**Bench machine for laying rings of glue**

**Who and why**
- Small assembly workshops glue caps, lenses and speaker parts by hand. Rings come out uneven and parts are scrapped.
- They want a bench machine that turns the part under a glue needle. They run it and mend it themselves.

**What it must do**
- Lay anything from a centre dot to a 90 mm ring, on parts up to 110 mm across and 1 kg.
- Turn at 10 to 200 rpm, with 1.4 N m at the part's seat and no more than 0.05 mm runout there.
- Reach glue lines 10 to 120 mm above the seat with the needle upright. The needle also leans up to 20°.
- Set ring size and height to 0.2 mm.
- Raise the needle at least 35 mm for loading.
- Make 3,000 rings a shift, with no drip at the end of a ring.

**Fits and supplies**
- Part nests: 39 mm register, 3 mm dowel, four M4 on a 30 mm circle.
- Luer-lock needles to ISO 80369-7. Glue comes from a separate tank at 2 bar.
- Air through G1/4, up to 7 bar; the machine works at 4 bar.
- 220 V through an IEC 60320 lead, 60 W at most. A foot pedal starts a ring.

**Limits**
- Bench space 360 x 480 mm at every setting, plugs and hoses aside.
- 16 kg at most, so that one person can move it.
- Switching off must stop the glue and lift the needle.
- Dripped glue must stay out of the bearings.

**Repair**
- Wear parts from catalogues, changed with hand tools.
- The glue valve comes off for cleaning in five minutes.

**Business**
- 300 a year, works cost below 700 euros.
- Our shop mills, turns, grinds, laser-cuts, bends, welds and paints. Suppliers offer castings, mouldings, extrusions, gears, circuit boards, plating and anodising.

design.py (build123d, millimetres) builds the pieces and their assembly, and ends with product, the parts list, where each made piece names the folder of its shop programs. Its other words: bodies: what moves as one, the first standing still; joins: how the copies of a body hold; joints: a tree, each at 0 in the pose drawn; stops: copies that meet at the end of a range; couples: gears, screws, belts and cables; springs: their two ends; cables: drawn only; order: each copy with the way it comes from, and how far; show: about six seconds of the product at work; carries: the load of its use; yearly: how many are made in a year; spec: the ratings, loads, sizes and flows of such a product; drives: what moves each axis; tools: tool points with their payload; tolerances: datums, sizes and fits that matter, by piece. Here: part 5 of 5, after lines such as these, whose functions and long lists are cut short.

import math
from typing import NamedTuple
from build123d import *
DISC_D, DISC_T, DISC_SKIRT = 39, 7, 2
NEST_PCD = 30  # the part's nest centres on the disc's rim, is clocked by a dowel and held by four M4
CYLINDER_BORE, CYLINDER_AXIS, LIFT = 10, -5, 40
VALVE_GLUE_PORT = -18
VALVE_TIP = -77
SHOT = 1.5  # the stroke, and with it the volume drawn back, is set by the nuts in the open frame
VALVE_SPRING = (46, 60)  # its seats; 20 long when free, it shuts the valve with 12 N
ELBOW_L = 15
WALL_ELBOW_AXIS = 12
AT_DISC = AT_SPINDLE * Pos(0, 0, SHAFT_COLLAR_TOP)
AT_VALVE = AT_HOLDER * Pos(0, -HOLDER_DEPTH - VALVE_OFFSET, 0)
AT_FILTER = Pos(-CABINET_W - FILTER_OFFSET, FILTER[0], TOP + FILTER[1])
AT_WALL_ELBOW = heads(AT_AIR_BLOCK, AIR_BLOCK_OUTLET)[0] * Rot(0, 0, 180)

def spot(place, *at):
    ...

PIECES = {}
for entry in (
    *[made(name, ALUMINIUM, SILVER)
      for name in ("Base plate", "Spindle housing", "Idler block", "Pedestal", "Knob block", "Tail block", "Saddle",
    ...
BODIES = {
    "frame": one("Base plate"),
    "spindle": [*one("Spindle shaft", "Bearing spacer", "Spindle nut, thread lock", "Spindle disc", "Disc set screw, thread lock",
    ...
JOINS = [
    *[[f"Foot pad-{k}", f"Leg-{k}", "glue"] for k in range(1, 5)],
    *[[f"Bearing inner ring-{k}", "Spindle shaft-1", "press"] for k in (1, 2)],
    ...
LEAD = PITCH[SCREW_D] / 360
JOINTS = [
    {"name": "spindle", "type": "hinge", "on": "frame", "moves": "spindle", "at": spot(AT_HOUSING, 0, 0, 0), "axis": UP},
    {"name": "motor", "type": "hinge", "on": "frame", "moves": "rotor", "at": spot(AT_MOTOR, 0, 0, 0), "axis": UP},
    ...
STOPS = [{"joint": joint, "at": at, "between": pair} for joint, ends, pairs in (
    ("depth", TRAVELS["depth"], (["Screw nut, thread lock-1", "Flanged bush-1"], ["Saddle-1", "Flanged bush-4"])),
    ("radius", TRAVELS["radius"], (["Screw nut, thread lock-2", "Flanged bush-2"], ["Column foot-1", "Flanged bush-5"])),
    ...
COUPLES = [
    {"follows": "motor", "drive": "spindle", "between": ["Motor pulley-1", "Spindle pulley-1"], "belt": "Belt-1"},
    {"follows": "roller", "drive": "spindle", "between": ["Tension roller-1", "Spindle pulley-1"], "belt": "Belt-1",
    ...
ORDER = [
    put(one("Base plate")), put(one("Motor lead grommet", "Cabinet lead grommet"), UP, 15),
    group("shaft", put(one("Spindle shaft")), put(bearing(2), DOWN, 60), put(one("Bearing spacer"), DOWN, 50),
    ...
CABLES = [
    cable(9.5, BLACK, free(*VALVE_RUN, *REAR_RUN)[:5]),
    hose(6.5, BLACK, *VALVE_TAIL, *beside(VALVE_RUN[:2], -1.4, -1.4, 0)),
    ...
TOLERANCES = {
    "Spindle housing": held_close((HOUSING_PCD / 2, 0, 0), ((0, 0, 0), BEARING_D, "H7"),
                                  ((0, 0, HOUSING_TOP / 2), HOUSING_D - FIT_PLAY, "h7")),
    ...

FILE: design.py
product = {
    "name": "Circular glue dispensing machine",
    "yearly": 300,
    "pieces": PIECES,
    "bodies": BODIES,
    "joins": JOINS,
    "joints": JOINTS,
    "stops": STOPS,
    "couples": COUPLES,
    "springs": [{"copy": "Valve spring-1", "from": ["table", spot(AT_VALVE, 0, 0, VALVE_SPRING[0])],
                 "to": ["stem", spot(AT_VALVE, 0, 0, VALVE_SPRING[1])]}],
    "drives": [{"joint": "spindle", "by": ["Motor stator-1", "Motor rotor-1"], "rated": 1.4, "peak": 2.2, "speed": 1200},
               {"joint": "lift", "by": ["Air slide body-1", "Air slide table-1"], "rated": 26, "peak": 31, "speed": 200},
               {"joint": "shot", "by": ["Valve cylinder-1", "Valve stem-1"], "rated": 60, "peak": 70, "speed": 100}],
    "tools": [{"on": "Spindle disc-1", "at": spot(AT_DISC, 0, 0, DISC_T), "payload_kg": 1},
              {"on": "Dispensing tip-1", "at": spot(AT_VALVE, 0, 0, VALVE_TIP), "payload_kg": 0.05}],
    "carries": [{"on": ["Spindle disc-1"], "newtons": 10}],
    "cables": CABLES,
    "order": ORDER,
    "show": [{"move": {"lift": LIFT}, "seconds": 0.5},
             {"move": {"height knob": -32 / LEAD, "radius knob": -3 / LEAD, "depth knob": 9 / LEAD}, "seconds": 1.5},
             {"move": {"lift": 0}, "seconds": 0.5}, {"move": {"shot": SHOT}, "seconds": 0.2},
             {"move": {"spindle": -370}, "seconds": 2.2, "steady": True},
             {"move": {"shot": 0, "spindle": -420}, "seconds": 0.4, "steady": True}, {"move": {"lift": LIFT}, "seconds": 0.6}],
    "tolerances": TOLERANCES,
    "spec": {"grams": 14000,
             "volts": 220, "watts": 60,
             "mates": [["Base plate-1", "NEMA 23"], ["Spindle disc-1", f"PCD {NEST_PCD}"], ["Filter head-1", "G1/4"]],
             "loads": [{"in": "Valve chamber-1", "bar": 4}, {"in": "Air block-1", "bar": 7},
                       {"joint": "spindle", "newton_metres": 1.4}],
             "flows": [{"of": "glue", "bar": 2, "in": spot(AT_VALVE, 18.5, 0, VALVE_GLUE_PORT + 21),
                        "out": spot(AT_VALVE, 0, 0, -69), "open": {"shot": SHOT}, "shut": {"shot": 0}, "bore": 0.8},
                       {"of": "air", "bar": 4, "in": spot(AT_FILTER, -17, 0, 0),
                        "out": spot(AT_WALL_ELBOW, 0, ELBOW_L - 6, WALL_ELBOW_AXIS), "bore": 2.5}]},
}
